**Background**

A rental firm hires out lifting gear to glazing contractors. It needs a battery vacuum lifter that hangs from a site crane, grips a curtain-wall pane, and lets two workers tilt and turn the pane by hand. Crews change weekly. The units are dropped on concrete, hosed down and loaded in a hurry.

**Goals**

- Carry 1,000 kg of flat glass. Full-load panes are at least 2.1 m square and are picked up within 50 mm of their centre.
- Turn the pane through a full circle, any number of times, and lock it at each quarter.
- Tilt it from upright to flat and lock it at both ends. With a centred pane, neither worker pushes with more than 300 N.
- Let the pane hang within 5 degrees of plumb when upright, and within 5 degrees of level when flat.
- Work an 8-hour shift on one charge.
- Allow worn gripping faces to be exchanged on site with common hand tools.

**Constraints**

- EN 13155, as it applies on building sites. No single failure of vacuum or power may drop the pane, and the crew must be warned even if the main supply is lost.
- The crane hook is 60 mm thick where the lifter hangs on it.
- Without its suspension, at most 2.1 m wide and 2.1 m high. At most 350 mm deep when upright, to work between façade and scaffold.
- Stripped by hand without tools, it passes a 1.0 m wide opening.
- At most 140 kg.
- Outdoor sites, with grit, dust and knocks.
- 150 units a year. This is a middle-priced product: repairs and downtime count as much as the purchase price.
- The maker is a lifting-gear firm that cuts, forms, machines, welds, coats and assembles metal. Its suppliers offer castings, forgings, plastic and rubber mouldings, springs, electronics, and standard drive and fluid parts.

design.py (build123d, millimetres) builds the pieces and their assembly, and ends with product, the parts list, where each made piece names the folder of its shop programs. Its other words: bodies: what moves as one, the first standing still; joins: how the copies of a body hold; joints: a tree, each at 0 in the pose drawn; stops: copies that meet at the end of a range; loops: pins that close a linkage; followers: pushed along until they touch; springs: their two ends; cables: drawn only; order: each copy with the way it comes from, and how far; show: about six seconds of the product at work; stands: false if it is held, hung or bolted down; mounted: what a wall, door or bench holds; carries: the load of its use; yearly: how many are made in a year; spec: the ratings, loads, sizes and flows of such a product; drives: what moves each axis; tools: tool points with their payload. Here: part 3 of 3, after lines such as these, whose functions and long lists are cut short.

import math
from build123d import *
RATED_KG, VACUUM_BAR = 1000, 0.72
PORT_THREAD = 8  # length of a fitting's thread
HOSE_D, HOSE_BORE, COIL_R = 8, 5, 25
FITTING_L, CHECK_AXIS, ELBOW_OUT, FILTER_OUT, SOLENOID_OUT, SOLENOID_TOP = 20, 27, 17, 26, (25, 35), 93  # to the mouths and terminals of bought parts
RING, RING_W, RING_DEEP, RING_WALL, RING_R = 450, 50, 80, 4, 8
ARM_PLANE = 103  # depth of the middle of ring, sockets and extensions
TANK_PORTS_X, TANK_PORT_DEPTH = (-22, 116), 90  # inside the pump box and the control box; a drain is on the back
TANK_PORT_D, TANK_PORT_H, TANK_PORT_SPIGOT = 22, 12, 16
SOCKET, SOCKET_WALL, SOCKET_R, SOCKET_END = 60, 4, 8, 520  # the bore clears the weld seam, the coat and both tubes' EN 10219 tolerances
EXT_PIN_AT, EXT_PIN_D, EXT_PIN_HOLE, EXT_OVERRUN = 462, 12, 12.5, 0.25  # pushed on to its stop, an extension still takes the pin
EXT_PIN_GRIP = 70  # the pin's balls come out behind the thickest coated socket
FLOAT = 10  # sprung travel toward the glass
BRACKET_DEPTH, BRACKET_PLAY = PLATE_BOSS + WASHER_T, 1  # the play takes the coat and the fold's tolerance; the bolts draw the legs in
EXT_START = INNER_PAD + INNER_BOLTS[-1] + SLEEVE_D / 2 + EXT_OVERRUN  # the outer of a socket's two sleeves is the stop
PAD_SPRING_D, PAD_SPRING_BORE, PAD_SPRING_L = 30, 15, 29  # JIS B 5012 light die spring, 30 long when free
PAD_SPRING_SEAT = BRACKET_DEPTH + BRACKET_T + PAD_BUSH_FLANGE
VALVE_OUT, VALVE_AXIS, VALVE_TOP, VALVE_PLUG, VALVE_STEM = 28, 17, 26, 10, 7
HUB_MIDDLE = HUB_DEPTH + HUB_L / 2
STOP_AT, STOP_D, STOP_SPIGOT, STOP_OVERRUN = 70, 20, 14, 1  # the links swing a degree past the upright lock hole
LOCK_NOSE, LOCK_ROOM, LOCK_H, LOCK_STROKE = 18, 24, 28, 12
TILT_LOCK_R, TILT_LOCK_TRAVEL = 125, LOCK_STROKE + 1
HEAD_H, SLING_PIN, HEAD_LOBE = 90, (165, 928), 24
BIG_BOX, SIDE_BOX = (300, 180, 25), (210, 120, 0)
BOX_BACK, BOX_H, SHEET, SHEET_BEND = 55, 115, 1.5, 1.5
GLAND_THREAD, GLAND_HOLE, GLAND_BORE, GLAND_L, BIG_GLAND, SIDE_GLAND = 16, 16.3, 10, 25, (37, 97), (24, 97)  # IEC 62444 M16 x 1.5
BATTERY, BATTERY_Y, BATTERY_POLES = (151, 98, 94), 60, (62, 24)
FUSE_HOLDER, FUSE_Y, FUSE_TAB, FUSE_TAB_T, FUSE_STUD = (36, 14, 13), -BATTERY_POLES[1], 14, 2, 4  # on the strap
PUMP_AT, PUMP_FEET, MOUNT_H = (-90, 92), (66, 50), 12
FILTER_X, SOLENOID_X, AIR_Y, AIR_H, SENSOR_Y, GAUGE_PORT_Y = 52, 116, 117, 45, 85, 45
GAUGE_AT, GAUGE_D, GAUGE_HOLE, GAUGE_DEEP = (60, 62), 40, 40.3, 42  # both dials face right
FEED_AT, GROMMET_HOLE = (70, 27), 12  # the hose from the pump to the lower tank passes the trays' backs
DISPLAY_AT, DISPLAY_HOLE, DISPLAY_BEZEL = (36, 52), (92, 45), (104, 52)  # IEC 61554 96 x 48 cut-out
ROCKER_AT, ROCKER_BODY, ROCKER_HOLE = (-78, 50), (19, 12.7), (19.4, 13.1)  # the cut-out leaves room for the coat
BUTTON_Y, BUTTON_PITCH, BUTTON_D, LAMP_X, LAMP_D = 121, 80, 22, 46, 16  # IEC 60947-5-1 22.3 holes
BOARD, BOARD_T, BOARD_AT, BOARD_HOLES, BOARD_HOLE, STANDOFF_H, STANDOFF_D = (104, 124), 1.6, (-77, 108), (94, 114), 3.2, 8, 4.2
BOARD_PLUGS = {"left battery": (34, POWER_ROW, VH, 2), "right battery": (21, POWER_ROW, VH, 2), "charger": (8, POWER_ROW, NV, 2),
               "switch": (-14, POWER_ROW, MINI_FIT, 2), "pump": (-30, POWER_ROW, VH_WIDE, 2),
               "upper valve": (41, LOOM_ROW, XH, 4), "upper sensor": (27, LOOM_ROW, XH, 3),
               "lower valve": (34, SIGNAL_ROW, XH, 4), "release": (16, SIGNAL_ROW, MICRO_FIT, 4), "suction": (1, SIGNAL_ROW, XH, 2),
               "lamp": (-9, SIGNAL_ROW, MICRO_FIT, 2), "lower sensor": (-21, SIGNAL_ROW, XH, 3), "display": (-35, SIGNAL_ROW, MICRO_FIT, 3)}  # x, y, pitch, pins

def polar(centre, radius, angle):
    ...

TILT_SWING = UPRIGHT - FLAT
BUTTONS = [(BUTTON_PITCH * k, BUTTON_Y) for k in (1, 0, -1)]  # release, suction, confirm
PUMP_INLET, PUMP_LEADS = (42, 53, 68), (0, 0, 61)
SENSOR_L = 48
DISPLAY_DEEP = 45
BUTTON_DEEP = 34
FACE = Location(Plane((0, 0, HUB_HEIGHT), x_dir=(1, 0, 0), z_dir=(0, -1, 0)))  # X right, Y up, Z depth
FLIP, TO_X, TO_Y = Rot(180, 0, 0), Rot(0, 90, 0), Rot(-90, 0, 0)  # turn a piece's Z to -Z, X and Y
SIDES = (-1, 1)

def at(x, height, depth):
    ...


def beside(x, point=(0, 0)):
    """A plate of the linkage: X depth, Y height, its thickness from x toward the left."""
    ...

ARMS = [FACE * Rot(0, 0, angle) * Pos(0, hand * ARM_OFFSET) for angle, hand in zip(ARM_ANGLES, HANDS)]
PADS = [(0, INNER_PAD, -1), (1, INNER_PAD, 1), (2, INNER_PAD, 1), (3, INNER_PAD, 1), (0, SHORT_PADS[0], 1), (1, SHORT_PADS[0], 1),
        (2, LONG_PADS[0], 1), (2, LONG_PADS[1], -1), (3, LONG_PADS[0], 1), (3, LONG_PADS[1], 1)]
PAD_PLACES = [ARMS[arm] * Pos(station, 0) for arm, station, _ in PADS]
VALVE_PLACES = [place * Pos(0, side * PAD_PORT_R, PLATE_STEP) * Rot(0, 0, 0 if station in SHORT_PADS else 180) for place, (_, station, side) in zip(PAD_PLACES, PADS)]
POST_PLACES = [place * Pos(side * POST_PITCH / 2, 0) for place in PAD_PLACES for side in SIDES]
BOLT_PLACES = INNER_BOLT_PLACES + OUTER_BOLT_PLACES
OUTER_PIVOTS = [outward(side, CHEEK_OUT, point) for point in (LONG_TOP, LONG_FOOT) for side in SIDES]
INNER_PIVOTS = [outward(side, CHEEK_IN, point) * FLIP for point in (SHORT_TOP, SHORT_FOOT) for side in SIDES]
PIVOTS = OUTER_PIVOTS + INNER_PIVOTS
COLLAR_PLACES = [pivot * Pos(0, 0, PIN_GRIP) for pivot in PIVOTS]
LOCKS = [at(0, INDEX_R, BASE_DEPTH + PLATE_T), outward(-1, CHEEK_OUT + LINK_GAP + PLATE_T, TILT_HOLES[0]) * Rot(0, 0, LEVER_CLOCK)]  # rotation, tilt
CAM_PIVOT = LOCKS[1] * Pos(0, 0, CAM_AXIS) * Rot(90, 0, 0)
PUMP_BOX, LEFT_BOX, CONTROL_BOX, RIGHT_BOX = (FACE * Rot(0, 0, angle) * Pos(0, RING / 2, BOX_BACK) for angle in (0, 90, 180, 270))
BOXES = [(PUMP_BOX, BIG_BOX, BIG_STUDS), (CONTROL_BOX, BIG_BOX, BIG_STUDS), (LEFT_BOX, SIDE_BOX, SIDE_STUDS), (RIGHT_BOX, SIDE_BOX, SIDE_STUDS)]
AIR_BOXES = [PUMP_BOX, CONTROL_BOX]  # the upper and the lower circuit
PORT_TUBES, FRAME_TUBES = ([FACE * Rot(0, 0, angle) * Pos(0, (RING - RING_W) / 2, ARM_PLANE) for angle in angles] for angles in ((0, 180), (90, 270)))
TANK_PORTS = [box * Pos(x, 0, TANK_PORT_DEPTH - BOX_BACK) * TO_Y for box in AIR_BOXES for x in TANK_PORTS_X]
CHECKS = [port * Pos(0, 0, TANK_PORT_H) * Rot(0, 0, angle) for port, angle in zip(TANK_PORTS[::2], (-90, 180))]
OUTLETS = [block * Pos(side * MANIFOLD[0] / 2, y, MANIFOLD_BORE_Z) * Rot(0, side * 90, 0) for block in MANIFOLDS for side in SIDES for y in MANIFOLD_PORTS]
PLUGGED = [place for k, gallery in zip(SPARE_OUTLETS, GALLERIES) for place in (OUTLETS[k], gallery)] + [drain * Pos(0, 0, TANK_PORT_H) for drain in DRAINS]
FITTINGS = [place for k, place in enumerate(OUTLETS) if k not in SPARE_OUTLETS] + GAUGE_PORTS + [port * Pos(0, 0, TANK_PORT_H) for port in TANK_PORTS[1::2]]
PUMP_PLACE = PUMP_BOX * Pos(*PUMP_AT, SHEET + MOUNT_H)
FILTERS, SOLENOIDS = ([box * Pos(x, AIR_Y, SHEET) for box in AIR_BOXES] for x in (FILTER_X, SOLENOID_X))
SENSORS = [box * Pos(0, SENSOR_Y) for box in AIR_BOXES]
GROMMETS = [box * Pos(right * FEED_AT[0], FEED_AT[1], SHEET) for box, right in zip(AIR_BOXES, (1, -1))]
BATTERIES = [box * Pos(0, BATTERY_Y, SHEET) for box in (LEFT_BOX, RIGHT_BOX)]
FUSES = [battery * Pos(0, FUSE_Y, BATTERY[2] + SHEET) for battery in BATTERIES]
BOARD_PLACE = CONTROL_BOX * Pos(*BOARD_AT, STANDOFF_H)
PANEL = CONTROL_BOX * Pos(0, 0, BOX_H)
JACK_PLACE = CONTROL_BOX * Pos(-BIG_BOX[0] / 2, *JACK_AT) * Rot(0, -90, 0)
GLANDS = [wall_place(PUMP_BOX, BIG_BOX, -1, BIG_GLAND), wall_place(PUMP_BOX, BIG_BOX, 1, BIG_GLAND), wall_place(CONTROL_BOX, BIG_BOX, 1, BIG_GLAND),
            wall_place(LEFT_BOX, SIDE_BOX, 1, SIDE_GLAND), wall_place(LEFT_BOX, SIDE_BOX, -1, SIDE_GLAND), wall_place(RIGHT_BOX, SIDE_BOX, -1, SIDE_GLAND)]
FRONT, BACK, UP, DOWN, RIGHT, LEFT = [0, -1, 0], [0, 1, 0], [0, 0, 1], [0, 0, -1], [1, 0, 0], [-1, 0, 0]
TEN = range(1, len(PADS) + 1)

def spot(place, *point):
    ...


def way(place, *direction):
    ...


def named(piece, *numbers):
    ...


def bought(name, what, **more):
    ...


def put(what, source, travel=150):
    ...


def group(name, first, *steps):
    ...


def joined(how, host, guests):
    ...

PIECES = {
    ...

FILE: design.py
    **bought("Bracket nut", "ISO7040 M8"),
    **bought("Tray nut", "ISO7040 M6"),
    **bought("Cover screw", "ISO7380 M4x8"),
    **bought("Cover nut", "CLINCH M4"),
    **bought("Tray insert", "CLINCH M4"),
    **bought("Strap screw", "ISO4762 M5x100"),
    **bought("Strap nut", "CLINCH M5"),
    **bought("Fuse stud", "STUD M4x10"),
    **bought("Fuse nut", "ISO10511 M4"),
    **bought("Manifold screw", "ISO7380 M5x10"),
    **bought("Pump screw", "ISO4762 M4x8"),
    **bought("Valve screw", "ISO4762 M4x50"),
    **bought("Standoff", "STANDOFF M3x8"),
    **bought("Board screw", "ISO7380 M3x6"),
}

EXTENSIONS = named("Short extension", 1, 2) + named("Long extension", 1, 2)
BRACKETS = named("Inner bracket", 1, 2, 3, 4) + named("Outer bracket", *range(1, 7))
BOLTS = named("Inner bolt", *range(1, 9)) + named("Outer bolt", *range(1, 13))
SLEEVES = named("Inner sleeve", *range(1, 9)) + named("Outer sleeve", *range(1, 13))
TRAYS, COVERS = ["Pump tray-1", "Control tray-1", *named("Battery tray", 1, 2)], ["Pump cover-1", "Control cover-1", *named("Battery cover", 1, 2)]
RING_TUBES = ["Port tube-1", "Frame tube-1", "Port tube-2", "Frame tube-2"]  # top, left, bottom, right
SWIVEL_CHEEKS = ["Lock cheek-1", "Swivel cheek-1"]
LINKS = {"left long link": ("Lock link-1", 1, 3), "right long link": ("Long link-1", 2, 4), "left short link": ("Short link-1", 5, 7), "right short link": ("Short link-2", 6, 8)}
BUTTON_COPIES = ["Release button-1", "Suction button-1", "Confirm button-1"]


def pair(piece, n):
    return named(piece, 2 * n - 1, 2 * n)


def six(piece, n):
    return named(piece, *range(6 * n - 5, 6 * n + 1))


def mount(n):
    """What holds pad n and stays with its arm."""
    return [BRACKETS[n - 1], *pair("Pad bush", n), *pair("Pad spring", n), *SLEEVES[2 * n - 2:2 * n], *BOLTS[2 * n - 2:2 * n], *pair("Bracket nut", n)]


def carrier(n):
    return "frame" if n <= 4 else f"extension {PADS[n - 1][0] + 1}"


BODIES = {
    "sling": ["Sling-1"],
    "lifting arm": ["Lifting arm-1", "Arm cap-1", "Head front-1", "Foot plate-1", "Foot collar-1", "Foot front-1", *pair("Head cheek", 1), *pair("Foot cheek", 1),
                    "Sling pin-1", "Sling washer-1", "Sling nut-1", *named("Link pin", 1, 2, 5, 6), *named("Pin collar", 1, 2, 5, 6), *named("Collar pin", 1, 2, 5, 6)],
    **{body: [bar, *named("Link bush", *bushes)] + ["Tilt guide-1", "Lock spring-2"] * (bar == "Lock link-1") for body, (bar, *bushes) in LINKS.items()},
    "swivel": ["Swivel base-1", "Swivel boss-1", *SWIVEL_CHEEKS, *named("Tilt stop", 1, 2, 3, 4), *named("Link pin", 3, 4, 7, 8), *named("Pin collar", 3, 4, 7, 8),
               *named("Collar pin", 3, 4, 7, 8), "Lock guide-1", "Lock spring-1", "Spindle-1", "Key-1", "Bearing spacer-1", "Bearing shim-1", "Spindle cap-1",
               *pair("Spindle washer", 1), *pair("Spindle screw", 1), *pair("Bearing cone", 1)],
    "frame": ["Hub-1", "Index plate-1", *RING_TUBES, "Top rail-1", *TRAYS, *COVERS, *BUTTON_COPIES, *[copy for n in (1, 2, 3, 4) for copy in mount(n)],
              *[copy for piece, count in {
                  "Bearing cup": 2, "Shaft seal": 2, "Tank port": 6, "Tank baffle": 2, "Socket": 4, "Side rail": 2, "Data plate": 1, "Rating plate": 1, "Weld stud": 8, "Tray nut": 8,
                  "Cover screw": 24, "Cover nut": 24, "Gland": 6, "Gland nut": 6, "Blind grommet": 1, "Hose grommet": 2, "Battery": 2, "Battery strap": 2, "Battery buffer": 4,
                  "Strap screw": 4, "Strap nut": 4, "Fuse stud": 2, "Fuse holder": 2, "Fuse nut": 2, "Manifold": 2, "Manifold screw": 4, "Hose fitting": 14, "Port plug": 6,
                  "Hose elbow": 2, "Check valve": 2, "Vacuum pump": 1, "Pump mount": 4, "Pump screw": 4, "Tray insert": 12, "Valve screw": 8, "Solenoid valve": 2, "Filter head": 2,
                  "Filter bowl": 2, "Filter element": 2, "Vacuum sensor": 2, "Vacuum gauge": 2, "Control board": 1, "Standoff": 4, "Board screw": 4, "Display": 1,
                  "Power switch": 1, "Button nut": 3, "Warning lamp": 1, "Charging socket": 1, "Socket nut": 1,
              }.items() for copy in named(piece, *range(1, count + 1))]],
    "rotation lock": ["Lock plunger-1", "T handle-1"],
    "tilt lock": ["Tilt plunger-1", "Lever pin-1"],
    "tilt lever": ["Tilt lever-1"],
    **{f"extension {k}": [tube, f"End plate-{k}", *[copy for n in TEN if carrier(n) == f"extension {k}" for copy in mount(n)]] for k, tube in enumerate(EXTENSIONS, 1)},
    **{f"extension pin {k}": [f"Extension pin-{k}"] for k in (1, 2, 3, 4)},
    **{f"pad {n}": [f"Pad plate-{n}", f"Pad seal-{n}", f"Pad valve-{n}", *pair("Post washer", n), *pair("Pad post", n)] for n in TEN},
    **{f"valve {n}": [f"Valve plug-{n}"] for n in TEN},
}

JOINS = [
    # MIG welds; those of the ring, its baffles and its ports are airtight, and the stainless pins take 309L wire
    *joined("weld", "Lifting arm-1", ["Foot plate-1", "Foot collar-1", "Arm cap-1", *pair("Head cheek", 1)]),
    *[join for cheek in pair("Foot cheek", 1) for join in joined("weld", cheek, ["Foot plate-1", "Foot collar-1", "Foot front-1"])],
    *joined("weld", "Head front-1", pair("Head cheek", 1)),
    *joined("weld", "Swivel base-1", ["Swivel boss-1", *SWIVEL_CHEEKS]),
    *[join for n, cheek in enumerate(SWIVEL_CHEEKS, 1) for join in joined("weld", cheek, pair("Tilt stop", n))],
    *[[tube, RING_TUBES[k - 1], "weld"] for k, tube in enumerate(RING_TUBES)],
    *joined("weld", "Index plate-1", ["Hub-1", *RING_TUBES]),
    *[join for n in (1, 2) for join in joined("weld", f"Port tube-{n}", [*pair("Tank port", n), f"Tank port-{n + 4}", f"Tank baffle-{n}"])],
    *joined("weld", "Frame tube-1", named("Socket", 2, 3)),
    *joined("weld", "Frame tube-2", named("Socket", 1, 4)),
    *joined("weld", "Top rail-1", named("Socket", 1, 2)),
    *joined("weld", "Side rail-1", named("Socket", 1, 4)),
    *joined("weld", "Side rail-2", named("Socket", 2, 3)),
    *[[f"End plate-{k}", tube, "weld"] for k, tube in enumerate(EXTENSIONS, 1)],
    *[[f"Link pin-{n}", cheek, "weld"] for n, cheek in enumerate(2 * (pair("Foot cheek", 1) + SWIVEL_CHEEKS), 1)],
    # a small fillet round each end of the sleeves
    *[join for n in TEN for join in joined("weld", f"Socket-{n}" if n <= 4 else EXTENSIONS[PADS[n - 1][0]], SLEEVES[2 * n - 2:2 * n])],
    # stud welds
    *[join for n, k in enumerate((0, 2, 1, 3), 1) for join in joined("weld", RING_TUBES[k], pair("Weld stud", n))],
    *[join for bar, *bushes in LINKS.values() for join in joined("press", bar, named("Link bush", *bushes))],
    *[[f"Collar pin-{n}", f"Link pin-{n}", "press"] for n in range(1, 9)],
    ["Tilt guide-1", "Lock link-1", "press"], ["Lever pin-1", "Tilt plunger-1", "press"],
    *joined("press", "Hub-1", pair("Bearing cup", 1) + pair("Shaft seal", 1)),
    *joined("press", "Spindle-1", pair("Bearing cone", 1)),
    *[join for n in TEN for join in joined("press", BRACKETS[n - 1], pair("Pad bush", n))],
    *[[f"Pad seal-{n}", f"Pad plate-{n}", "overmould"] for n in TEN],
    *[join for n, pan in enumerate(TRAYS, 1) for join in joined("press", pan, six("Cover nut", n))],
    *joined("press", "Pump tray-1", named("Tray insert", *range(1, 9))),
    *joined("press", "Control tray-1", named("Standoff", 1, 2, 3, 4) + named("Tray insert", 9, 10, 11, 12)),
    *[join for n in (1, 2) for join in joined("press", f"Battery tray-{n}", pair("Strap nut", n))],
    *[[f"Fuse stud-{n}", f"Battery strap-{n}", "press"] for n in (1, 2)],
    ["Blind grommet-1", "Battery tray-2", "snap"],
    *[join for n in (1, 2) for join in joined("snap", TRAYS[n - 1], [f"Hose grommet-{n}", f"Vacuum gauge-{n}"])],
    *joined("snap", "Control cover-1", ["Display-1", "Power switch-1", "Warning lamp-1"]),
    ["Data plate-1", "Battery cover-1", "glue"], ["Rating plate-1", "Battery cover-2", "glue"],
]


def hinge(name, on, moves, place, axis, **more):
    return {"name": name, "type": "hinge", "on": on, "moves": moves, "at": spot(place), "axis": axis, **more}


def slide(name, on, place, axis, travel, back=0, **more):
    return {"name": name, "type": "slide", "on": on, "moves": name, "at": spot(place), "axis": axis, "range": [-back, travel], **more}

# No axis has a motor. The links swing through TILT_SWING while the frame tilts through 90 degrees.
JOINTS = [
    # the pin turns freely in the sling's eye, and the webbing bends every way; this is only the swing that it has in use
    hinge("swing", "sling", "lifting arm", beside(0, SLING_PIN), RIGHT, range=[-15, 15], flexes="Sling-1", holds_by="load"),
    hinge("left long link", "lifting arm", "left long link", OUTER_PIVOTS[0], RIGHT),
    hinge("right long link", "lifting arm", "right long link", OUTER_PIVOTS[1], RIGHT),
    hinge("left short link", "lifting arm", "left short link", INNER_PIVOTS[0], RIGHT),
    hinge("right short link", "lifting arm", "right short link", INNER_PIVOTS[1], RIGHT),
    hinge("tilt", "left long link", "swivel", OUTER_PIVOTS[2], LEFT, range=[-STOP_OVERRUN, TILT_SWING], after={"tilt lever": 90}, holds_by=["Tilt plunger-1", "Lock cheek-1"]),
    hinge("rotation", "swivel", "frame", at(0, 0, HUB_MIDDLE), FRONT, after={"rotation lock": LOCK_STROKE}, holds_by=["Lock plunger-1", "Index plate-1"]),
    slide("rotation lock", "swivel", LOCKS[0], FRONT, LOCK_STROKE),
    slide("tilt lock", "left long link", LOCKS[1], LEFT, TILT_LOCK_TRAVEL),
    hinge("tilt lever", "tilt lock", "tilt lever", CAM_PIVOT, way(CAM_PIVOT, 0, 0, 1), range=[0, 90], holds_by=["Tilt lever-1", "Tilt guide-1"]),
    *[slide(f"extension pin {k}", "frame", arm * Pos(EXT_PIN_AT, 0, ARM_PLANE), FRONT, EXT_PIN_GRIP + 15, loose=True) for k, arm in enumerate(ARMS, 1)],
    *[slide(f"extension {k}", "frame", arm * Pos(EXT_PIN_AT, 0, ARM_PLANE), way(arm, 1, 0, 0), SOCKET_END - EXT_START, EXT_OVERRUN, comes_out=True,
            after={f"extension pin {k}": EXT_PIN_GRIP + 15}, holds_by=[f"Extension pin-{k}", EXTENSIONS[k - 1]]) for k, arm in enumerate(ARMS, 1)],
    *[slide(f"pad {n}", carrier(n), PAD_PLACES[n - 1] * Pos(0, 0, BRACKET_DEPTH), BACK, FLOAT) for n in TEN],
    *[hinge(f"valve {n}", f"pad {n}", f"valve {n}", VALVE_PLACES[n - 1], FRONT, range=[0, 90], holds_by=[f"Valve plug-{n}", f"Pad valve-{n}"]) for n in TEN],
]
LOOPS = [{"between": [body, "swivel"], "at": spot(pivot), "axis": RIGHT}
         for body, pivot in (("right long link", OUTER_PIVOTS[3]), ("left short link", INNER_PIVOTS[2]), ("right short link", INNER_PIVOTS[3]))]
STOP_PAIRS = [
    {"joint": "tilt", "at": -STOP_OVERRUN, "between": ["Lock link-1", "Tilt stop-1"]},
    {"joint": "tilt", "at": TILT_SWING, "between": ["Lock link-1", "Tilt stop-2"]},
    {"joint": "rotation lock", "at": 0, "between": ["T handle-1", "Lock guide-1"]},
    {"joint": "rotation lock", "at": LOCK_STROKE, "between": ["Lock plunger-1", "Lock guide-1"]},
    {"joint": "tilt lock", "at": TILT_LOCK_TRAVEL, "between": ["Tilt plunger-1", "Tilt guide-1"]},
    {"joint": "tilt lever", "at": 0, "between": ["Tilt lever-1", "Tilt plunger-1"]},
    *[{"joint": f"extension {k}", "at": -EXT_OVERRUN, "between": [tube, f"Inner sleeve-{2 * k}"]} for k, tube in enumerate(EXTENSIONS, 1)],
    *[{"joint": f"pad {n}", "at": 0, "between": [f"Post washer-{2 * n}", BRACKETS[n - 1]]} for n in TEN],
    *[{"joint": f"pad {n}", "at": FLOAT, "between": [f"Pad post-{2 * n}", f"Pad bush-{2 * n}"]} for n in TEN],
]
SPRINGS = [
    *[{"copy": f"Lock spring-{n}", "from": [host, spot(place, 0, 0, LOCK_ROOM)], "to": [body, spot(place)]}
      for n, (place, host, body) in enumerate(zip(LOCKS, ("swivel", "left long link"), ("rotation lock", "tilt lock")), 1)],
    *[{"copy": f"Pad spring-{k + 1}", "from": [carrier(k // 2 + 1), spot(place, 0, 0, PAD_SPRING_SEAT)], "to": [f"pad {k // 2 + 1}", spot(place, 0, 0, PAD_SPRING_SEAT + PAD_SPRING_L)]}
      for k, place in enumerate(POST_PLACES)],
]


def marks(body, place, *points):
    return [(body, Vector(spot(place, *point))) for point in points]


def run(d, finish, stations, bend=None):
    """A hose or wire from corner to corner, each corner rounded."""
    corners = [point for _, point in stations]
    legs = [b - a for a, b in zip(corners, corners[1:])]
    halves = [math.tan(math.radians(a.get_angle(b)) / 2) for a, b in zip(legs, legs[1:])]
    wants = [0, *((bend or 3.2 * d) * half for half in halves), 0]
    shares = [min(1, leg.length / max(wants[k] + wants[k + 1], 1)) for k, leg in enumerate(legs)]
    through = [(*stations[0], legs[0])]
    for k, (body, corner) in enumerate(stations[1:-1]):
        back = wants[k + 1] * min(shares[k:k + 2])
        through += [(body, corner - legs[k].normalized() * back, legs[k]), (body, corner + legs[k + 1].normalized() * back, legs[k + 1])]
    through.append((*stations[-1], legs[-1]))
    through = [here for here, after in zip(through, through[1:]) if (after[1] - here[1]).length > d / 4] + through[-1:]
    return {"d": d, "finish": finish, "through": [[body, [round(v, 2) for v in point], [round(v, 4) for v in heading.normalized()]] for body, point, heading in through]}


def coil(body, place, turns, pitch, start):
    """Corners of a coiled length of hose that runs along X."""
    return marks(body, place, *[(k * pitch / 4, *polar((0, 0), COIL_R * math.sqrt(2), start + 90 * k)) for k in range(round(4 * turns) + 1)])


def pad_hose(n, outlet, lead, *stations, finish="black rubber"):
    return run(HOSE_D, finish, [*marks("frame", OUTLETS[outlet], (0, 0, FITTING_L), (0, 0, lead)), *stations,
                                *marks(f"pad {n}", VALVE_PLACES[n - 1], (VALVE_OUT + 30, 0, VALVE_AXIS), (VALVE_OUT, 0, VALVE_AXIS))])


def box_hose(box, *points):
    return run(HOSE_D, "black rubber", marks("frame", box, *points))


def circuit_hoses(box, right):
    """From the manifold through filter and valve to the tank, and from the manifold to the gauge."""
    y, z = GAUGE_AT
    stub = right * (BIG_BOX[0] / 2 - GAUGE_DEEP)
    return [box_hose(box, (ELBOW_OUT, AIR_Y, AIR_Z), (FILTER_X - FILTER_OUT, AIR_Y, AIR_Z)),
            box_hose(box, (FILTER_X + FILTER_OUT, AIR_Y, AIR_Z), (SOLENOID_X - SOLENOID_OUT[0], AIR_Y, AIR_Z)),
            box_hose(box, (SOLENOID_X, AIR_Y - SOLENOID_OUT[1], AIR_Z), (SOLENOID_X, 68, AIR_Z), (TANK_PORTS_X[1], 46, TANK_Z), (TANK_PORTS_X[1], TANK_PORT_H + FITTING_L, TANK_Z)),
            box_hose(box, (0, GAUGE_PORT_Y, FITTING_L), (0, GAUGE_PORT_Y, z), (stub - 25 * right, y, z), (stub, y, z))]


def pad_loop(n):
    """The loop over the valve of an upper pad."""
    return marks(f"pad {n}", PAD_PLACES[n - 1], (-82, 60, 66), (-28, 58, 72), (-20, 110, 78), (58, 110, 82))


UR, UL, LL, LR = ARMS
AIR_Z, TANK_Z, BLUE = SHEET + AIR_H / 2, TANK_PORT_DEPTH - BOX_BACK, "#2f5fc0 rubber"
UPPER_HEAD, LOWER_HEAD = (PUMP_PLACE * Pos(PUMP_INLET[0], end * PUMP_INLET[1], PUMP_INLET[2]) for end in SIDES)
HOSES = [
    # the upper circuit's pads
    pad_hose(1, 5, 110, *coil("frame", UR * Pos(395, 88, 80) * Rot(0, 0, 180), 2.25, 34, 225), *marks("frame", UR, (285, 50, 42)), finish=BLUE),
    pad_hose(4, 3, 80, *marks("frame", FACE, (100, 150, 48), (100, -340, 46), (165, -340, 44)), *coil("frame", at(190, -340, 82) * Rot(0, 0, 90), 2.5, 20, 315)[1:],
             *marks("frame", FACE, (215, -285, 46), (205, -200, 46)), finish=BLUE),
    pad_hose(6, 2, 130, *marks("frame", UL, (470, -80, 44), (495, 70, 46)), *marks("extension 2", UL, (580, 140, 55)), *pad_loop(6)),
    pad_hose(7, 0, 90, *marks("frame", FACE, (-110, 100, 48)), *marks("frame", LL, (280, -150, 48), (440, -130, 46), (505, 8, 50)), *marks("extension 3", LL, (615, 8, 55))),
    pad_hose(10, 4, 100, *marks("frame", FACE, (120, 100, 48)), *marks("frame", LR, (280, 150, 48), (440, 150, 46)), *marks("extension 4", LR, (575, 68, 75)),
             *coil("extension 4", LR * Pos(650, 74, 100) * Rot(0, 0, 5), 3.5, 85, 225)),
    # the lower circuit's pads
    pad_hose(2, 9, 90, *marks("frame", FACE, (-110, -60, 36))),
    pad_hose(3, 10, 80),
    pad_hose(5, 6, 100, *marks("frame", FACE, (120, -100, 37)), *marks("frame", UR, (280, -150, 37), (440, -150, 44), (495, -50, 48)),
             *marks("extension 1", UR, (550, -46, 95), (600, -44, 142), (622, 48, 142)), *pad_loop(5)),
    pad_hose(8, 11, 135, *marks("frame", LL, (420, 150, 52), (485, 60, 70)), *coil("extension 3", LL * Pos(500, 0, 166), 4.75, 62, 45),
             *marks("extension 3", LL, (850, -55, 125), (905, -58, 80), (950, -45, 55))),
    pad_hose(9, 7, 120, *marks("frame", LR, (450, -110, 36), (500, 0, 50)), *marks("extension 4", LR, (600, 10, 55))),
    *circuit_hoses(PUMP_BOX, 1), *circuit_hoses(CONTROL_BOX, -1),
    # from each tank's check valve to its head of the pump
    run(HOSE_D, "black rubber", [*marks("frame", CHECKS[0], (ELBOW_OUT, 0, CHECK_AXIS)), *marks("frame", UPPER_HEAD, (TANK_PORTS_X[0] - PUMP_AT[0] - PUMP_INLET[0], 0, 0), (0, 0, 0))]),
    run(HOSE_D, "black rubber", [*marks("frame", CHECKS[1], (ELBOW_OUT, 0, CHECK_AXIS), (ELBOW_OUT + 6, 0, CHECK_AXIS)), *marks("frame", GROMMETS[1], (0, 0, TANK_Z - SHEET), (0, 0, -33)),
                                 *marks("frame", FACE, (FEED_AT[0], -150, 45), (FEED_AT[0], 150, 45)), *marks("frame", GROMMETS[0], (0, 0, -33), (0, 0, 80)),
                                 *marks("frame", LOWER_HEAD, (45, 0, 0), (0, 0, 0))]),
]


def air(start, end, **more):
    # "bar" is below the atmosphere here, not above it
    return {"of": "air", "bar": VACUUM_BAR, "in": start, "out": end, "bore": HOSE_BORE - 1, **more}


FLOWS = [
    air(spot(VALVE_PLACES[0], 0, 0, 1 - PORT_THREAD), spot(VALVE_PLACES[0], VALVE_OUT - 1, 0, VALVE_AXIS), open={"valve 1": 0}, shut={"valve 1": 90}),
    # through each manifold and each tank
    *[air(spot(OUTLETS[6 * n], 0, 0, FITTING_L - 1), spot(AIR_BOXES[n], ELBOW_OUT - 1, AIR_Y, AIR_Z)) for n in (0, 1)],
    *[air(spot(TANK_PORTS[2 * n + 1], 0, 0, TANK_PORT_H + FITTING_L - 1), spot(CHECKS[n], ELBOW_OUT - 1, 0, CHECK_AXIS)) for n in (0, 1)],
]


def inside(place, box, side, lane):
    """Through a gland into a box, and up under its cover; lane is the wire's place in the bundle."""
    y, z = BIG_GLAND if box == BIG_BOX else SIDE_GLAND
    return marks("frame", place, *[(side * (box[0] / 2 - x), y + lane[0], z + lane[1] + rise) for x, rise in ((12, 0), (26, 6))])


def past_battery(lane):
    """Along the wall on the ring, so that the left battery lifts out."""
    return marks("frame", LEFT_BOX, *[(side * 58, 6.5 + lane[0], SIDE_GLAND[1] + 6 + lane[1]) for side in (1, -1)])


def corner(across, up, lane):
    """Where the bundle loops round a corner of the ring."""
    y, z = SIDE_GLAND
    return marks("frame", FACE, *[(across * (RING / 2 + y + lane[0] - cut_x), up * (RING / 2 + BIG_GLAND[0] + lane[0] - cut_z), BOX_BACK + z + lane[1]) for cut_x, cut_z in ((0, 56), (16, 16), (56, 0))])


def to_board(plug, pin, height):
    x, y, pitch, pins = BOARD_PLUGS[plug]
    return marks("frame", BOARD_PLACE, *[(x + (pin - (pins - 1) / 2) * pitch, y, z) for z in (height, BOARD_T)])


def from_left_box(plug, pin, lane):
    """Into the control box, along the wall on the ring past the display, and down to the board."""
    (y, z), x = BIG_GLAND, BOARD_AT[0] + BOARD_PLUGS[plug][0]
    return [*inside(LEFT_BOX, SIDE_BOX, -1, lane)[::-1], *corner(-1, -1, lane),
            *marks("frame", CONTROL_BOX, *[(a, b + lane[0], c + lane[1]) for a, b, c in ((126, y, z), (100, 20, z), (x + 20, 20, z), (x, 22, 48))]), *to_board(plug, pin, 40 + lane[1])]


def from_pump_box(plug, pin, lane):
    return [*inside(PUMP_BOX, BIG_BOX, -1, lane)[::-1], *corner(-1, 1, lane)[::-1], *inside(LEFT_BOX, SIDE_BOX, 1, lane), *past_battery(lane), *from_left_box(plug, pin, lane)]


def from_battery(n, pin):
    """Plus leaves from the fuse, minus from the pole."""
    x, y = BATTERY_POLES
    if pin == 0:
        return marks("frame", FUSES[n], *[(-FUSE_HOLDER[0] / 2 - out, 0, FUSE_HOLDER[2] / 2) for out in (0, 14)])
    return marks("frame", BATTERIES[n], *[(x - back, y, BATTERY[2] + up) for back, up in ((5, 4), (25, 4), (45, 8), (85, 8))])


def to_fuse(n):
    x, y = BATTERY_POLES
    return [*marks("frame", BATTERIES[n], *[(x - back, -y, BATTERY[2] + 4) for back in (5, 15)]), *marks("frame", FUSES[n], *[(FUSE_HOLDER[0] / 2 + out, 0, FUSE_HOLDER[2] / 2) for out in (10, 0)])]


def panel_wires(d, plug, place, pitch, *corners, rise=20, pins=None):
    """corners is their way through the control box; the cover's wires are long enough for it to be lifted off and unplugged."""
    pins = pins or range(BOARD_PLUGS[plug][3])
    return [run(d, WIRE_COLOURS[pin], [*marks("frame", place, *[((k - (len(pins) - 1) / 2) * pitch, 0, z) for z in (0, rise)]),
                                       *marks("frame", CONTROL_BOX, *[(x, y, z + LANE * k) for x, y, z in corners]), *to_board(plug, pin, 36)])
            for k, pin in enumerate(pins)]


# Supply: two 12 V 12 Ah batteries in parallel, a 10 A fuse at each and one on the board, then the power switch.
#   12 V rail, 5.5 A at most: pump 4 A (Q1, plug "pump"); the valves' coils, 0.5 A each, pulsed (plugs "upper valve", "lower valve"). Q2 grips.
#   The vent coils get their plus only through the release and confirm buttons in series (both on plug "release"), and their minus through Q3: no single fault drops the pane.
#   Alarm rail, 0.2 A, from the 12 V rail or the board's 9 V cell, which Q5 and Q6 keep switched in while there is vacuum at the pads: buzzer and
#   warning lamp (Q4, plug "lamp"); display (plug "display", with a serial line). It sounds on low vacuum, a blown fuse or a knocked power switch.
#   5 V rail from the alarm rail through U1, 30 mA: controller U2, which restarts the pump at 70 kPa; both transducers (plugs "upper sensor", "lower sensor"); the button on plug "suction".
#   The charging socket feeds the batteries through a diode and the fuses. Without power the latching valves stay put, and the dial gauges still read.
#   Everything turns with the frame: no wire crosses a joint.
WIRE_COLOURS = ("red plastic", "black plastic", "yellow plastic", "white plastic")
POWER_WIRE, SIGNAL_WIRE, SHEATH, LANE = 2.4, 1.6, 10, 2.5  # AWG 16 and AWG 22
# In the bundle six power wires lie round seven signal wires
POWER_LANES = [polar((0, 0), 1.5 * POWER_WIRE, 60 * k) for k in range(6)]
SIGNAL_LANES = [(0, 0)] + [polar((0, 0), SIGNAL_WIRE, 30 + 60 * k) for k in range(6)]
WIRES = [
    *[run(POWER_WIRE, WIRE_COLOURS[0], to_fuse(n)) for n in (0, 1)],
    *[run(POWER_WIRE, WIRE_COLOURS[pin], [*from_battery(0, pin), *from_left_box("left battery", pin, lane)]) for pin, lane in enumerate(POWER_LANES[4:])],
    *[run(POWER_WIRE, WIRE_COLOURS[pin], [*from_battery(1, pin), *inside(RIGHT_BOX, SIDE_BOX, -1, lane)[::-1], *corner(1, 1, lane), *inside(PUMP_BOX, BIG_BOX, 1, lane),
                                          *from_pump_box("right battery", pin, lane)]) for pin, lane in enumerate(POWER_LANES[2:4])],
    *[run(POWER_WIRE, WIRE_COLOURS[1 - pin], [*marks("frame", PUMP_PLACE * Pos(*PUMP_LEADS), (6 * pin - 3, 0, 0), (6 * pin - 3, 0, 28)), *from_pump_box("pump", pin, lane)])
      for pin, lane in enumerate(POWER_LANES[:2])],
    *[run(SIGNAL_WIRE, WIRE_COLOURS[pin], [*marks("frame", SOLENOIDS[0], (3 * pin - 4.5, 0, SOLENOID_TOP), (3 * pin - 4.5, 0, SOLENOID_TOP + 13), (-50, -75 + 2 * pin, SOLENOID_TOP + 13)),
                                           *from_pump_box("upper valve", pin, lane)]) for pin, lane in enumerate(SIGNAL_LANES[:4])],
    *[run(SIGNAL_WIRE, WIRE_COLOURS[pin], [*marks("frame", SENSORS[0], (3 * pin - 3, 0, SENSOR_L), (3 * pin - 3, 0, 100), (-50, -42 + 2 * pin, 102)),
                                           *from_pump_box("upper sensor", pin, lane)]) for pin, lane in enumerate(SIGNAL_LANES[4:])],
    *[wire for k, (plug, pins, (x, y)) in enumerate(zip(("release", "suction", "release", "lamp"), ((0, 1), (0, 1), (2, 3), (0, 1)), BUTTONS + [(LAMP_X, BUTTON_Y)]))
      for wire in panel_wires(SIGNAL_WIRE, plug, PANEL * Pos(x, y, -BUTTON_DEEP) * FLIP, 6, (x - 25, 100 + 2 * k, 56), (x - 45, 140 + 2 * k, 56), pins=pins)],
    *panel_wires(POWER_WIRE, "switch", PANEL * Pos(*ROCKER_AT, -17.1) * FLIP, 5, (-110, 95, 74), (-95, 100, 46)),
    *panel_wires(SIGNAL_WIRE, "display", PANEL * Pos(*DISPLAY_AT, -DISPLAY_DEEP) * FLIP, 5, (15, 70, 54), (-45, 75, 54), rise=16),
    *panel_wires(SIGNAL_WIRE, "lower sensor", SENSORS[1] * Pos(0, 0, SENSOR_L), 3),
    *panel_wires(SIGNAL_WIRE, "lower valve", SOLENOIDS[1] * Pos(0, 0, SOLENOID_TOP), 3, (100, 146, 100), (60, 160, 60), rise=12),
    *panel_wires(POWER_WIRE, "charger", JACK_PLACE * Pos(0, 0, -13) * FLIP, 3),
    # black sheaths between the boxes, gripped by the glands
    *[run(SHEATH, "black rubber", [*marks("frame", GLANDS[start], (0, 0, GLAND_L)), *corner(across, up, (0, 0)), *marks("frame", GLANDS[end], (0, 0, GLAND_L))], 45)
      for start, across, up, end in ((3, -1, 1, 0), (4, -1, -1, 2), (5, 1, 1, 1))],
]


def along(place, sign=1):
    return way(place, 0, 0, sign)


def pad_steps(n):
    """Builds pad n on its bracket, and bolts it to its arm."""
    bolt = BOLT_PLACES[2 * n - 1]
    return [group(f"bracket {n}", BRACKETS[n - 1], put(pair("Pad bush", n), FRONT, 80)),
            group(f"pad {n}", f"Pad plate-{n}", {"put": [f"Pad seal-{n}"], "in_place": "poured"}, put([f"Pad valve-{n}", f"Valve plug-{n}"], FRONT, 30),
                  put(pair("Post washer", n), FRONT, 30), put(f"@bracket {n}", FRONT, 40), put(pair("Pad spring", n), FRONT, 90), put(pair("Pad post", n), FRONT, 110)),
            put(f"@pad {n}", BACK, 120), put(BOLTS[2 * n - 2:2 * n], along(bolt), 100), put(pair("Bracket nut", n), along(bolt, -1), 25)]


def sleeve_step(n):
    return put(SLEEVES[2 * n - 2:2 * n], along(BOLT_PLACES[2 * n - 1]), 70)


def pin_steps(*numbers):
    return [put(f"Link pin-{n}", along(PIVOTS[n - 1]), 15) for n in numbers]


def collar_steps(*numbers):
    return [step for n in numbers for step in (put(f"Pin collar-{n}", along(COLLAR_PLACES[n - 1]), 12), put(f"Collar pin-{n}", FRONT, 40))]


def tray_steps(n, *steps):
    """Presses the nuts into tray n, fits what is named, and hangs it on the ring's studs."""
    place, nuts = BOXES[n - 1][0], six("Cover nut", n)
    return [group(f"tray {n}", TRAYS[n - 1], put(nuts[:4], BACK, 10), put(nuts[4:], way(place, 0, -1, 0), 10), *steps),
            {"put": [f"@tray {n}"], "path": [way(place, 0, 15, 0), way(place, 0, 0, 150)]}, {"put": pair("Tray nut", n), "path": [way(place, 0, 130, 0), way(place, 0, 0, 100)]}]


def cover_steps(n, what):
    screws = six("Cover screw", n)
    return [put(what, FRONT, 60), put(screws[:4], FRONT, 15), put(screws[4:], way(BOXES[n - 1][0], 0, 1, 0), 15)]


def gland_steps(*numbers):
    return [put(f"{piece}-{n}", along(GLANDS[n - 1], sign), 10) for n in numbers for piece, sign in (("Gland", 1), ("Gland nut", -1))]


def fitting_steps(*numbers):
    return [put(f"Hose fitting-{n}", along(FITTINGS[n - 1]), 15) for n in numbers]


def plug_steps(*numbers):
    return [put(f"Port plug-{n}", along(PLUGGED[n - 1]), 15) for n in numbers]


def manifold_steps(n):
    return [put(f"@manifold {n}", BACK, 20), put(pair("Manifold screw", n), FRONT), *fitting_steps(10 + n), put(f"Vacuum sensor-{n}", FRONT), put(f"Hose elbow-{n}", FRONT),
            put(f"Hose grommet-{n}", FRONT, 10)]


def circuit_steps(n):
    """What goes into tray n once it hangs on the ring."""
    return [put(f"Check valve-{n}", along(CHECKS[n - 1]), 15), *fitting_steps(12 + n), put([f"Filter {part}-{n}" for part in ("head", "bowl", "element")], FRONT),
            put(f"Solenoid valve-{n}", FRONT), put(named("Valve screw", *range(4 * n - 3, 4 * n + 1)), FRONT), put(f"Vacuum gauge-{n}", RIGHT, 50)]


ORDER = [
    # the frame is welded, leak-tested and coated
    {"put": ["Index plate-1"]}, put("Hub-1", BACK, 30),
    *[group(f"tank {n}", f"Port tube-{n}", put(f"Tank baffle-{n}", way(tube, 1, 0, 0), 70), put(pair("Tank port", n), way(tube, 0, 1, 0), 10), put(f"Tank port-{n + 4}", BACK, 10))
      for n, tube in enumerate(PORT_TUBES, 1)],
    put("@tank 1", UP, 60), put("Frame tube-1", LEFT, 60), put("@tank 2", DOWN, 60), put("Frame tube-2", RIGHT, 60),
    *[put(pair("Weld stud", n), way(place, 0, 1, 0), 20) for n, (place, _, _) in enumerate(BOXES, 1)],
    *[step for k, arm in enumerate(ARMS, 1) for step in (group(f"socket {k}", f"Socket-{k}", sleeve_step(k)), put(f"@socket {k}", way(arm, 1, 0, 0), 60))],
    put(["Top rail-1", *pair("Side rail", 1)], FRONT, 60),
    *plug_steps(5, 6),
    # bearings, spindle and swivel; the spacer and the shim are threaded on the spindle, and the seals go in last
    put("Bearing cup-1", BACK, 40), put("Bearing cup-2", FRONT, 40),
    group("spindle", "Spindle-1", put("Bearing cone-1", FRONT, 90), put("Bearing spacer-1", FRONT, 70), put("Bearing shim-1", FRONT, 60)), put("@spindle", BACK, 100),
    put("Bearing cone-2", FRONT, 60), put("Shaft seal-1", BACK, 15), put("Shaft seal-2", FRONT, 35), {"put": ["Key-1"], "path": [[0, 0, 7], [0, -40, 0]]},
    group("swivel", "Swivel base-1", put("Swivel boss-1", FRONT, 30), put("Lock cheek-1", LEFT, 20), put("Swivel cheek-1", RIGHT, 20),
          put(pair("Tilt stop", 1), LEFT, 15), put(pair("Tilt stop", 2), RIGHT, 15), *pin_steps(3, 4, 7, 8)),
    put("@swivel", FRONT, 80), put("Spindle cap-1", FRONT), put(pair("Spindle washer", 1), FRONT), put(pair("Spindle screw", 1), FRONT),
    group("rotation lock", "Lock plunger-1", put("Lock spring-1", FRONT, 45), put("Lock guide-1", FRONT, 65), put("T handle-1", FRONT, 20)), put("@rotation lock", FRONT),
    # vacuum circuits, controls and batteries
    *[group(f"manifold {n}", f"Manifold-{n}", *fitting_steps(*range(5 * n - 4, 5 * n + 1)), *plug_steps(2 * n - 1, 2 * n)) for n in (1, 2)],
    *tray_steps(1, put(named("Tray insert", *range(1, 9)), BACK, 10), *gland_steps(1, 2), *manifold_steps(1), put(named("Pump mount", 1, 2, 3, 4), FRONT)),
    *circuit_steps(1), put("Vacuum pump-1", FRONT), put(named("Pump screw", 1, 2, 3, 4), FRONT),
    *tray_steps(2, put(named("Tray insert", 9, 10, 11, 12), BACK, 10), put(named("Standoff", 1, 2, 3, 4), BACK, 15), *gland_steps(3), *manifold_steps(2)),
    put("Control board-1", FRONT), put(named("Board screw", 1, 2, 3, 4), FRONT), *circuit_steps(2), put("Charging socket-1", RIGHT, 20), put("Socket nut-1", LEFT, 20),
    *tray_steps(3, put(pair("Strap nut", 1), BACK, 10), *gland_steps(4, 5)),
    *tray_steps(4, put(pair("Strap nut", 2), BACK, 10), *gland_steps(6), put("Blind grommet-1", DOWN, 10)),
    *[group(f"strap {n}", f"Battery strap-{n}", put(f"Fuse stud-{n}", BACK, 15), put(f"Fuse holder-{n}", FRONT, 15), put(f"Fuse nut-{n}", FRONT, 15)) for n in (1, 2)],
    put(pair("Battery", 1), FRONT), put(named("Battery buffer", 1, 2, 3, 4), FRONT), put(["@strap 1", "@strap 2"], FRONT), put(named("Strap screw", 1, 2, 3, 4), FRONT),
    group("panel", "Control cover-1", put(["Display-1", "Power switch-1", "Warning lamp-1", *BUTTON_COPIES], FRONT, 50), put(named("Button nut", 1, 2, 3), BACK, 40)),
    *cover_steps(1, "Pump cover-1"), *cover_steps(2, "@panel"), *cover_steps(3, "Battery cover-1"), *cover_steps(4, "Battery cover-2"),
    put(["Data plate-1", "Rating plate-1"], FRONT, 20),
    # lifting arm and tilt linkage
    group("lifting arm", "Lifting arm-1", put("Foot plate-1", DOWN, 20), put("Foot collar-1", BACK, 70), put("Foot cheek-1", LEFT, 20), put("Foot cheek-2", RIGHT, 20),
          put("Foot front-1", FRONT, 20), put("Arm cap-1", UP, 20), put("Head cheek-1", LEFT, 20), put("Head cheek-2", RIGHT, 20), put("Head front-1", FRONT, 20),
          *pin_steps(1, 2, 5, 6)),
    group("left long link", "Lock link-1", put(named("Link bush", 1, 3), RIGHT, 20), put("Tilt guide-1", LEFT, 25), put("Lock spring-2", RIGHT, 50), put("Tilt plunger-1", RIGHT, 70),
          put("Tilt lever-1", LEFT, 25), put("Lever pin-1", along(CAM_PIVOT, -1), 25)),
    *[group(body, bar, put(named("Link bush", *bushes), source, 20)) for (body, (bar, *bushes)), source in zip(list(LINKS.items())[1:], (LEFT, LEFT, RIGHT))],
    # the short links go on from between the cheeks; every collar's spring pin is driven from the front
    put("@left long link", LEFT, 30), put("@lifting arm", RIGHT, 30), put("@right long link", RIGHT, 30), *collar_steps(1, 2, 3, 4),
    *[{"put": [f"@{hand} short link"], "path": [[-side * 25.5, 0, 0], [0, -150, -100]]} for hand, side in zip(("left", "right"), SIDES)], *collar_steps(5, 6, 7, 8),
    put("Sling-1", BACK, 60), put("Sling pin-1", LEFT, 130), put("Sling washer-1", RIGHT, 25), put("Sling nut-1", RIGHT, 25),
    # pads and extensions
    *[step for n in (1, 2, 3, 4) for step in pad_steps(n)],
    *[step for k, arm in enumerate(ARMS, 1) for step in (group(f"extension {k}", EXTENSIONS[k - 1], put(f"End plate-{k}", way(arm, 1, 0, 0), 10),
                                                               *[sleeve_step(n) for n in TEN if carrier(n) == f"extension {k}"]),
                                                         put(f"@extension {k}", way(arm, 1, 0, 0), 160), put(f"Extension pin-{k}", FRONT, 90))],
    *[step for n in TEN[4:] for step in pad_steps(n)],
]

product = {
    "name": "Vacuum glass lifter",
    "yearly": 150,
    "pieces": PIECES,
    "bodies": BODIES,
    "joins": JOINS,
    "joints": JOINTS,
    "loops": LOOPS,
    "stops": STOP_PAIRS,
    "followers": [{"joint": "tilt lock", "between": ["Tilt lever-1", "Tilt guide-1"], "toward": -1}],
    "springs": SPRINGS,
    "cables": HOSES + WIRES,
    "order": ORDER,
    "stands": False,
    "mounted": ["Sling-1"],
    "drives": [],  # every axis is moved by hand
    "tools": [{"on": "Hub-1", "at": spot(FACE), "payload_kg": RATED_KG}],
    "carries": [{"on": named("Pad plate", *TEN), "newtons": RATED_KG * 9.81}],
    "show": [{"move": {"tilt lever": 90}, "seconds": 0.5}, {"move": {"tilt": TILT_SWING, **{f"pad {n}": FLOAT / 2 for n in TEN}}, "seconds": 1.6},
             {"move": {"tilt": 0, **{f"pad {n}": 0 for n in TEN}}, "seconds": 1.4}, {"move": {"tilt lever": 0, "rotation lock": LOCK_STROKE}, "seconds": 0.4},
             {"move": {"rotation": 360}, "seconds": 2.5}, {"move": {"rotation lock": 0}, "seconds": 0.3}],
    "spec": {"grams": 105000, "volts": 12, "watts": 55, "flows": FLOWS,
             "work": [{"drive": "tilt lever", "by": "hand", "out": "tilt lock", "travel": LOCK_STROKE, "newtons": 430}]},
}
